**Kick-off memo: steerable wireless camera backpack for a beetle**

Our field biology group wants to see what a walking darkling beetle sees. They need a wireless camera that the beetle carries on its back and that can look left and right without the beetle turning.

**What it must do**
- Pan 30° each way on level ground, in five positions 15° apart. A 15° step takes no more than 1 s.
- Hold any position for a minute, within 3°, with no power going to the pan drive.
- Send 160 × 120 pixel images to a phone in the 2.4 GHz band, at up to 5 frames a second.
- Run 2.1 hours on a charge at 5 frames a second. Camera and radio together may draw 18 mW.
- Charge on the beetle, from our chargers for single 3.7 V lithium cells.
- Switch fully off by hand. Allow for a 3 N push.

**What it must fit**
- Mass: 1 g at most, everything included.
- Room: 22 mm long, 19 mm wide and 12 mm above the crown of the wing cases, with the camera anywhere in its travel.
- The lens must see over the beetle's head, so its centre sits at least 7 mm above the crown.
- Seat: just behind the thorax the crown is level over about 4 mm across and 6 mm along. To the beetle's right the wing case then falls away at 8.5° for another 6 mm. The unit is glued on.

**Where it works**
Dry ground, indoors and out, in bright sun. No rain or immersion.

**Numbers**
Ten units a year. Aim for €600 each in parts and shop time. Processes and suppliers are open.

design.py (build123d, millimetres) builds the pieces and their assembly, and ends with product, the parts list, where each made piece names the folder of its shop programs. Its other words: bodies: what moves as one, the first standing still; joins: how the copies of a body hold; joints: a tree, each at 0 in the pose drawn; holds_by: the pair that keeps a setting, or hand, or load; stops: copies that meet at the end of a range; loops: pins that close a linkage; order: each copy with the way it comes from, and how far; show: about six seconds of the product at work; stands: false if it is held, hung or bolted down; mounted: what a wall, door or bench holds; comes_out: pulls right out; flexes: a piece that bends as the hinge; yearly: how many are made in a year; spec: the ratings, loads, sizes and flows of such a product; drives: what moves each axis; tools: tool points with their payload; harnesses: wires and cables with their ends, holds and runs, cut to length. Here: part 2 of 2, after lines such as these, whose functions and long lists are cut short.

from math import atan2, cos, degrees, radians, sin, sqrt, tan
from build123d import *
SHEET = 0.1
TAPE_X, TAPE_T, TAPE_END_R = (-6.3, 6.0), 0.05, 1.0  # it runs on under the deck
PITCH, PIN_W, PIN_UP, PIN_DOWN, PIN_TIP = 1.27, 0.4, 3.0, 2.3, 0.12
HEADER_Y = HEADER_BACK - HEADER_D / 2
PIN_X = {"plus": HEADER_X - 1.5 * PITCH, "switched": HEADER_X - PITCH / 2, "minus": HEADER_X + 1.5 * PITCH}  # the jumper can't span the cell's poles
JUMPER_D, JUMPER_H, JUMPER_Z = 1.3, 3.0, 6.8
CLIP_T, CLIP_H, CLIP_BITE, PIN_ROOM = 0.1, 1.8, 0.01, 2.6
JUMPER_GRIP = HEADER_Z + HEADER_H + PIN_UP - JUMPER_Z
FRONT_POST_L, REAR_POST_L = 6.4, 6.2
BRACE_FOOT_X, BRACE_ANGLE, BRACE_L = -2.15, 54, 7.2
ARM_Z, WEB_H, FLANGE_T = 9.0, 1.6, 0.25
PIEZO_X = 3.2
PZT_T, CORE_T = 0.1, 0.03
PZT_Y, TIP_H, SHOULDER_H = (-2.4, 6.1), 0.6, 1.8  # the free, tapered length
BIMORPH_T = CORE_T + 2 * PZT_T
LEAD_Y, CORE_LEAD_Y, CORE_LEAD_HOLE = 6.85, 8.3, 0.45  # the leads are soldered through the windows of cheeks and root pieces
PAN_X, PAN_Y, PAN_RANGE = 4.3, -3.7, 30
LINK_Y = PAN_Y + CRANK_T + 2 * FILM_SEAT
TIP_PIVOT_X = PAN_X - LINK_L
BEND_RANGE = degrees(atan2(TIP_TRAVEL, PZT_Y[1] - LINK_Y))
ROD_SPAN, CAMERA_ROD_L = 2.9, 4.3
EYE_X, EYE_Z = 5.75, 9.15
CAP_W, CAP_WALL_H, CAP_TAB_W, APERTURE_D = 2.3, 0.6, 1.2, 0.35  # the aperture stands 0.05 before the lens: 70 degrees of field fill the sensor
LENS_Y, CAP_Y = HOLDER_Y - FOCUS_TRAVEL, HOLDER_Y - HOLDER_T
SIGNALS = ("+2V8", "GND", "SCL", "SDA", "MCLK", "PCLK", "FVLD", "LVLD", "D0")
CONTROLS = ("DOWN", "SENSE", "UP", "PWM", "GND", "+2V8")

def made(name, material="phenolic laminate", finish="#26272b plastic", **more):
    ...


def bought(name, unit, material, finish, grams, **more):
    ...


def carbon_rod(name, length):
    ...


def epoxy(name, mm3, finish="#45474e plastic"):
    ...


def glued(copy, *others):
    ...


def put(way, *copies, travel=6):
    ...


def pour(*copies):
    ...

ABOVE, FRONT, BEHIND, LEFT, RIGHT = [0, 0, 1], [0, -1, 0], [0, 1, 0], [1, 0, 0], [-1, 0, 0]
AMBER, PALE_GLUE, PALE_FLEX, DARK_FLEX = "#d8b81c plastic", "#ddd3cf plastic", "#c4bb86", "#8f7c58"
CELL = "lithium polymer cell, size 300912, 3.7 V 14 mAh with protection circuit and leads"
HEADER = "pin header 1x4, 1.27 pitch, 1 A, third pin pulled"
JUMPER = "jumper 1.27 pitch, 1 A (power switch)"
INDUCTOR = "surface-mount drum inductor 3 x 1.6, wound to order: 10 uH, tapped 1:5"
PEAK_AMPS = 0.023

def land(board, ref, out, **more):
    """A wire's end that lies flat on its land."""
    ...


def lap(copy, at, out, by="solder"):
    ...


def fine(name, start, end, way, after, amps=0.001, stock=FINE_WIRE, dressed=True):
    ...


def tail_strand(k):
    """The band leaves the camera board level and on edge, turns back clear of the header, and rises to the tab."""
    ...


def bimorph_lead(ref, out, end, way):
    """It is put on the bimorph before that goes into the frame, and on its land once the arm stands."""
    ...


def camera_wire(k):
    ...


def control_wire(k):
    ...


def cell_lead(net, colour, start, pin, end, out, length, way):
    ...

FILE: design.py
HARNESSES = [
    *map(tail_strand, range(len(SIGNALS))),
    *map(camera_wire, range(len(SIGNALS))),
    *map(control_wire, range(len(CONTROLS))),
    bimorph_lead("J1", [0.45, 0.9, 0.1], lap("Piezo plate-1", [PIEZO_X - BIMORPH_T / 2, LEAD_Y, ARM_Z], [-0.55, 1, 0]),
                 [11.0, [6.1, 3.6, 6.4], [4.9, 6.4, 7.3], [3.0, 8.9, 7.6], [2.3, 9.1, 8.6]]),
    bimorph_lead("J2", [0.6, 0.8, 0.1], lap("Bimorph core-1", [PIEZO_X + CORE_T / 2, CORE_LEAD_Y, ARM_Z], [0.7, 0, -0.7]),
                 [9.2, [6.5, 2.4, 6.2], [5.9, 5.2, 7.1], [4.9, 7.6, 7.5]]),
    bimorph_lead("J3", [0.7, 0.7, 0.1], lap("Piezo plate-2", [PIEZO_X + BIMORPH_T / 2, LEAD_Y + 0.2, ARM_Z], [0.6, -0.8, -0.2]),
                 [8.4, [6.6, 1.2, 6.0], [5.6, 4.0, 7.8]]),
    fine("Supply VBAT", lap("Header pin-2", [PIN_X["switched"], HEADER_Y - PIN_W / 2, 2.1], [-1, -0.3, -0.2]), land("Radio board", "J20", [0, -1, 0.05]),
         [0, [-6.37, -6.3, 2.2], [-6.77, -5.7, 3.7], [-6.87, -4.9, 5.2], [-6.0, -3.4, 5.7]], "Header body-1", amps=PEAK_AMPS),
    fine("Supply GND", lap("Header pin-3", [PIN_X["minus"], HEADER_Y - PIN_W / 2, 1.7], [0.5, -0.05, 1]), land("Boost board", "J20", [-0.6, -0.8, 0.05]),
         [0, [-0.6, -6.0, 3.6], [-0.3, -5.3, 5.0], [-0.3, -3.8, 5.5]], "Header body-1", amps=PEAK_AMPS),
    cell_lead("VBAT", "red", [5.85, -2.2, 2.35], "Header pin-1", [PIN_X["plus"], HEADER_Y + PIN_W / 2, 1.95], [1, 0.4, 0], 0,
              [[6.2, -4.3, 2.8], [5.5, -4.95, 3.45], [4.6, -5.0, 3.75], [3.4, -5.0, 3.7], [1.4, -5.0, 3.1], [-0.6, -4.9, 2.25], [-3.1, -4.9, 2.05]]),
    cell_lead("GND", "black", [TAPE_X[1], 0.0, 2.85], "Header pin-3", [PIN_X["minus"] + PIN_W / 2, HEADER_Y, 2.5], [1, 0.3, 0.4], 0,
              [[6.7, -2.8, 2.4], [6.9, -4.3, 2.9], [6.6, -5.0, 3.8], [5.6, -5.1, 4.4], [3.5, -5.1, 4.45], [1.2, -5.1, 3.7]]),
]

product = {
    "name": "Beetle-mounted steerable wireless camera backpack",
    "yearly": 10,
    "pieces": {
        **made("Saddle", "PET", "#1b1b1f plastic"),
        **made("Mount pad"),
        **made("Mount strip", finish="#b4aea6 plastic"),
        **bought("Cell", CELL, "aluminium foil pouch", "aluminium", 0.504),
        **bought("Cell protection", CELL, "FR4", "black plastic", 0.025),
        **bought("Cell tape", CELL, "PET", "#c99700 plastic", 0.021),
        **made("Deck", "PET", "#dde0d6 plastic"),
        **epoxy("Header bed", 5.7, "#dde0d6 plastic"),
        **bought("Header body", HEADER, "PA6-GF30", "black plastic", 0.013),
        **bought("Header pin", HEADER, "brass C260", "gold", 0.008),
        **bought("Jumper cap", JUMPER, "PBT-GF30", "#dc2f3a plastic", 0.01),
        **bought("Jumper clip", JUMPER, "phosphor bronze", "gold", 0.008, flexible=True),
        **made("Radio board", "FR4", f"{DARK_FLEX} plastic"),
        **made("Aerial", "copper", "copper"),
        **bought("Aerial bead", "cyanoacrylate potting resin, 8 mm3", "resin", "#e6d6c6 plastic", 0.009),
        **made("Boost board", "FR4", f"{DARK_FLEX} plastic"),
        **bought("Inductor core", INDUCTOR, "ferrite", "#4b4e58 plastic", 0.03),
        **bought("Inductor winding", INDUCTOR, "copper", "copper", 0.017),
        **carbon_rod("Front post", FRONT_POST_L), **carbon_rod("Rear post", REAR_POST_L),
        **carbon_rod("Brace", BRACE_L), **carbon_rod("Camera rod", CAMERA_ROD_L),
        **epoxy("Post fillet", 0.45), **epoxy("Rod fillet", 0.2), **epoxy("Brace foot drop", 0.45), **epoxy("Brace head drop", 0.3),
        **epoxy("Hinge bead", 0.9, PALE_GLUE), **epoxy("Rod root drop", 0.15, PALE_GLUE), **epoxy("Tab bed", 0.15, PALE_GLUE),
        **made("Frame web"), **made("Top flange"), **made("Bottom flange"), **made("Root plate"), **made("Front plate"),
        **made("Web film", "PET", AMBER), **made("Flange film", "PET", AMBER),
        **made("Tail tab", "FR4", f"{PALE_FLEX} plastic"),
        **made("Tab cover", "PET", f"{PALE_FLEX} plastic"), **made("Neck cover", "PET", f"{PALE_FLEX} plastic"),
        **made("Bimorph core", "brass C260", "brass", flexible=True),
        **bought("Piezo plate", "piezo actuator plate PZT-5H 0.1, nickel electrodes, 250 V, cut to outline", "ceramic", "#67666a plastic", 0.0089),
        **made("Tip piece"), **made("Tip cheek", finish="#55565c plastic"), **made("Root piece", finish="#55565c plastic"), **made("Root cheek"),
        **made("Link flexure", "PET", AMBER, flexible=True),
        **made("Tip plate"), **made("Link plate"), **made("Crank"), **made("Crank bar"),
        **made("Camera board", "FR4", f"{PALE_FLEX} plastic"),
        **bought("Image sensor", "CMOS image sensor HM01B0, chip-scale, 2.8 V 2 mW", "glass", "#22352f plastic", 0.009),
        **made("Lens spacer"), **made("Lens holder"),
        **bought("Lens", "plano-convex lens 1.5 x 1.0 focal length", "glass", "clear", 0.004),
        **made("Cap wall"), **made("Cap side"), **made("Aperture plate", finish="#54555f plastic"),
    },
    "bodies": {
        "frame": ["Saddle-1"],
        "jumper": ["Jumper cap-1", "Jumper clip-1"],
        "bimorph": ["Bimorph core-1", "Piezo plate-1", "Piezo plate-2", "Tip piece-1", "Tip piece-2", "Tip cheek-1", "Tip cheek-2", "Tip plate-1"],
        "link": ["Link flexure-1", "Link plate-1"],
        "head": ["Crank-1", "Crank bar-1", "Camera rod-1", "Camera rod-2", "Rod root drop-1", "Rod root drop-2",
                 "Rod fillet-1", "Rod fillet-2", "Camera board-1", "Neck cover-1", "Image sensor-1", "Lens spacer-1", "Lens holder-1", "Lens-1",
                 "Cap wall-1", "Cap wall-2", "Cap side-1", "Cap side-2", "Aperture plate-1"],
    },
    "joins": [
        *glued("Mount pad-1", "Saddle-1", "Mount strip-1"),
        *glued("Cell tape-1", "Mount strip-1", "Deck-1"),
        *glued("Deck-1", "Radio board-1", "Boost board-1"),
        *glued("Header bed-1", "Deck-1", "Header body-1"),
        ["Aerial-1", "Radio board-1", "solder"],
        *glued("Aerial bead-1", "Radio board-1", "Aerial-1"),
        ["Inductor core-1", "Boost board-1", "solder"],  # by the terminals on its foot
        *glued("Post fillet-1", "Boost board-1", "Front post-1", "Frame web-1"),
        *glued("Post fillet-2", "Boost board-1", "Rear post-1", "Frame web-1"),
        *glued("Brace foot drop-1", "Brace-1", "Radio board-1"),
        *glued("Brace head drop-1", "Brace-1", "Rear post-1"),
        *glued("Frame web-1", "Front post-1", "Rear post-1", "Web film-1", "Top flange-1", "Bottom flange-1", "Root plate-1", "Front plate-1"),
        *glued("Top flange-1", "Flange film-1", "Root cheek-1", "Root cheek-2", "Front plate-1"),
        *glued("Tab bed-1", "Top flange-1", "Tail tab-1"),
        *glued("Hinge bead-1", "Front plate-1"),
        *glued("Bottom flange-1", "Flange film-2", "Root cheek-1", "Root cheek-2", "Front plate-1"),
        *glued("Root cheek-1", "Root piece-1", "Piezo plate-1"),
        *glued("Root cheek-2", "Root piece-2", "Piezo plate-2"),
        *glued("Root plate-1", "Root piece-1", "Root piece-2"),
        *glued("Bimorph core-1", "Root piece-1", "Root piece-2", "Piezo plate-1", "Piezo plate-2", "Tip piece-1", "Tip piece-2"),
        *glued("Tip cheek-1", "Tip piece-1", "Piezo plate-1"),
        *glued("Tip cheek-2", "Tip piece-2", "Piezo plate-2"),
        *glued("Tip plate-1", "Tip piece-1", "Tip piece-2"),  # and the ends of core and tip cheeks beside them
        *glued("Link flexure-1", "Front plate-1", "Crank-1", "Link plate-1", "Tip plate-1"),
        *glued("Crank bar-1", "Crank-1", "Camera rod-1", "Camera rod-2"),
        *glued("Rod root drop-1", "Camera rod-1", "Crank bar-1"),
        *glued("Rod root drop-2", "Camera rod-2", "Crank bar-1"),
        *glued("Rod fillet-1", "Camera rod-1", "Camera board-1"),
        *glued("Rod fillet-2", "Camera rod-2", "Camera board-1"),
        *glued("Neck cover-1", "Camera board-1"),
        *glued("Tab cover-1", "Tail tab-1"),
        ["Image sensor-1", "Camera board-1", "solder"],
        *glued("Lens spacer-1", "Image sensor-1", "Lens holder-1"),
        *glued("Lens holder-1", "Lens-1", "Cap wall-1", "Cap wall-2", "Cap side-1", "Cap side-2"),
        *glued("Aperture plate-1", "Cap wall-1", "Cap wall-2", "Cap side-1", "Cap side-2"),
    ],
    "joints": [
        {"name": "pan", "type": "hinge", "on": "frame", "moves": "head", "at": [PAN_X, PAN_Y, ARM_Z], "axis": ABOVE,
         "range": [-PAN_RANGE, PAN_RANGE], "flexes": "Link flexure-1"},
        {"name": "bend", "type": "hinge", "on": "frame", "moves": "bimorph", "at": [PIEZO_X, PZT_Y[1], ARM_Z], "axis": ABOVE,
         "range": [-BEND_RANGE, BEND_RANGE], "flexes": "Bimorph core-1"},
        {"name": "link", "type": "hinge", "on": "bimorph", "moves": "link", "at": [TIP_PIVOT_X, LINK_Y, ARM_Z], "axis": ABOVE, "flexes": "Link flexure-1"},
        {"name": "jumper", "type": "slide", "on": "frame", "moves": "jumper", "at": [PIN_X["switched"], HEADER_Y, JUMPER_Z], "axis": ABOVE,
         "range": [JUMPER_GRIP - PIN_ROOM, JUMPER_H], "comes_out": True, "holds_by": ["Jumper clip-1", "Header pin-2"]},
    ],
    "stops": [{"joint": "jumper", "at": JUMPER_GRIP - PIN_ROOM, "between": ["Jumper cap-1", "Header pin-2"]}],
    "loops": [{"between": ["link", "head"], "at": [PAN_X, LINK_Y, ARM_Z], "axis": ABOVE}],  # the link's second flexure, which has no pin
    # Stall torques at 180 V and at 210 V, with the give of bimorph and frame
    "drives": [{"joint": "pan", "by": ["Root cheek-2", "Piezo plate-2"], "rated": 0.0000074, "peak": 0.0000086, "speed": 30, "brake": False}],
    "tools": [{"on": "Aperture plate-1", "at": [EYE_X, CAP_Y - CAP_WALL_H - SHEET, EYE_Z], "payload_kg": 0.00002}],
    "order": [
        {"put": ["Saddle-1"]},
        put(ABOVE, "Mount pad-1"), put(ABOVE, "Mount strip-1"),
        {"group": "radio", "steps": [{"put": ["Radio board-1"]}, put(ABOVE, "Aerial-1"), pour("Aerial bead-1")]},
        {"group": "boost", "steps": [{"put": ["Boost board-1"]}, put(ABOVE, "Inductor core-1", "Inductor winding-1")]},
        {"group": "bimorph", "steps": [
            {"put": ["Bimorph core-1"]},
            put(RIGHT, "Piezo plate-1"), put(RIGHT, "Root piece-1", "Tip piece-1"), put(RIGHT, "Root cheek-1", "Tip cheek-1"),
            put(LEFT, "Piezo plate-2"), put(LEFT, "Root piece-2", "Tip piece-2"), put(LEFT, "Root cheek-2", "Tip cheek-2")]},
        {"group": "hinge", "steps": [
            {"put": ["Crank-1"]},
            put(LEFT, "Link flexure-1"), put(FRONT, "Front plate-1"), put(BEHIND, "Link plate-1"), put(BEHIND, "Tip plate-1")]},
        {"group": "top", "steps": [{"put": ["Flange film-1"]}, put(ABOVE, "Top flange-1")]},
        {"group": "arm", "steps": [
            {"put": ["Bottom flange-1"]},
            put(ABOVE, "Flange film-2"), put(ABOVE, "Frame web-1"), put(LEFT, "Web film-1"), put(ABOVE, "@bimorph"),
            put(ABOVE, "@top"), put(BEHIND, "Root plate-1"), put(FRONT, "@hinge"), pour("Hinge bead-1")]},
        {"group": "fork", "steps": [{"put": ["Crank bar-1"]}, put(LEFT, "Camera rod-1", "Camera rod-2"), pour("Rod root drop-1", "Rod root drop-2")]},
        # The head is finished on the bench, and runs through its tail while the lens is focused
        {"group": "camera", "steps": [
            {"put": ["Camera board-1"]},
            put(FRONT, "Image sensor-1"), put(FRONT, "Neck cover-1"),
            put(FRONT, "Lens spacer-1"), put(FRONT, "Lens holder-1"), put(FRONT, "Lens-1"),
            put(FRONT, "Cap wall-1", "Cap wall-2"), put(FRONT, "Cap side-1", "Cap side-2"), put(FRONT, "Aperture plate-1"),
            put(BEHIND, "@fork"), pour("Rod fillet-1", "Rod fillet-2")]},
        # All boards are wired, and tried through the header, away from the cell. The head goes on along the plane of the films, their stiff way
        {"group": "electronics", "steps": [
            {"put": ["Deck-1"]},
            put(ABOVE, "@radio"), put(ABOVE, "@boost"), put(FRONT, "Header body-1", "Header pin-1", "Header pin-2", "Header pin-3"), pour("Header bed-1"),
            put(ABOVE, "Front post-1", "Rear post-1"), put(ABOVE, "@arm", travel=8), pour("Post fillet-1", "Post fillet-2"),
            put(ABOVE, "Brace-1", travel=8), pour("Brace foot drop-1", "Brace head drop-1"),
            put(LEFT, "@camera"), pour("Tab bed-1"), put(ABOVE, "Tail tab-1"), put(ABOVE, "Tab cover-1")]},
        put(ABOVE, "Cell-1", "Cell protection-1", "Cell tape-1"), put(ABOVE, "@electronics"),
        put(ABOVE, "Jumper cap-1", "Jumper clip-1"),
    ],
    "show": [*[step for k in range(-2, 3) for step in ({"move": {"pan": k * PAN_RANGE / 2}, "seconds": 1.0 if k == -2 else 0.5},
                                                       {"move": {"pan": k * PAN_RANGE / 2}, "seconds": 0.4})],
             {"move": {"pan": 0}, "seconds": 1.0}],
    "harnesses": HARNESSES,
    "stands": False,
    "mounted": ["Saddle-1"],  # stuck on the beetle's wing cases
    "spec": {"grams": 0.84, "size": [None, 19, 11], "volts": 3.7, "watts": 0.018, "run_hours": 2.1},
}
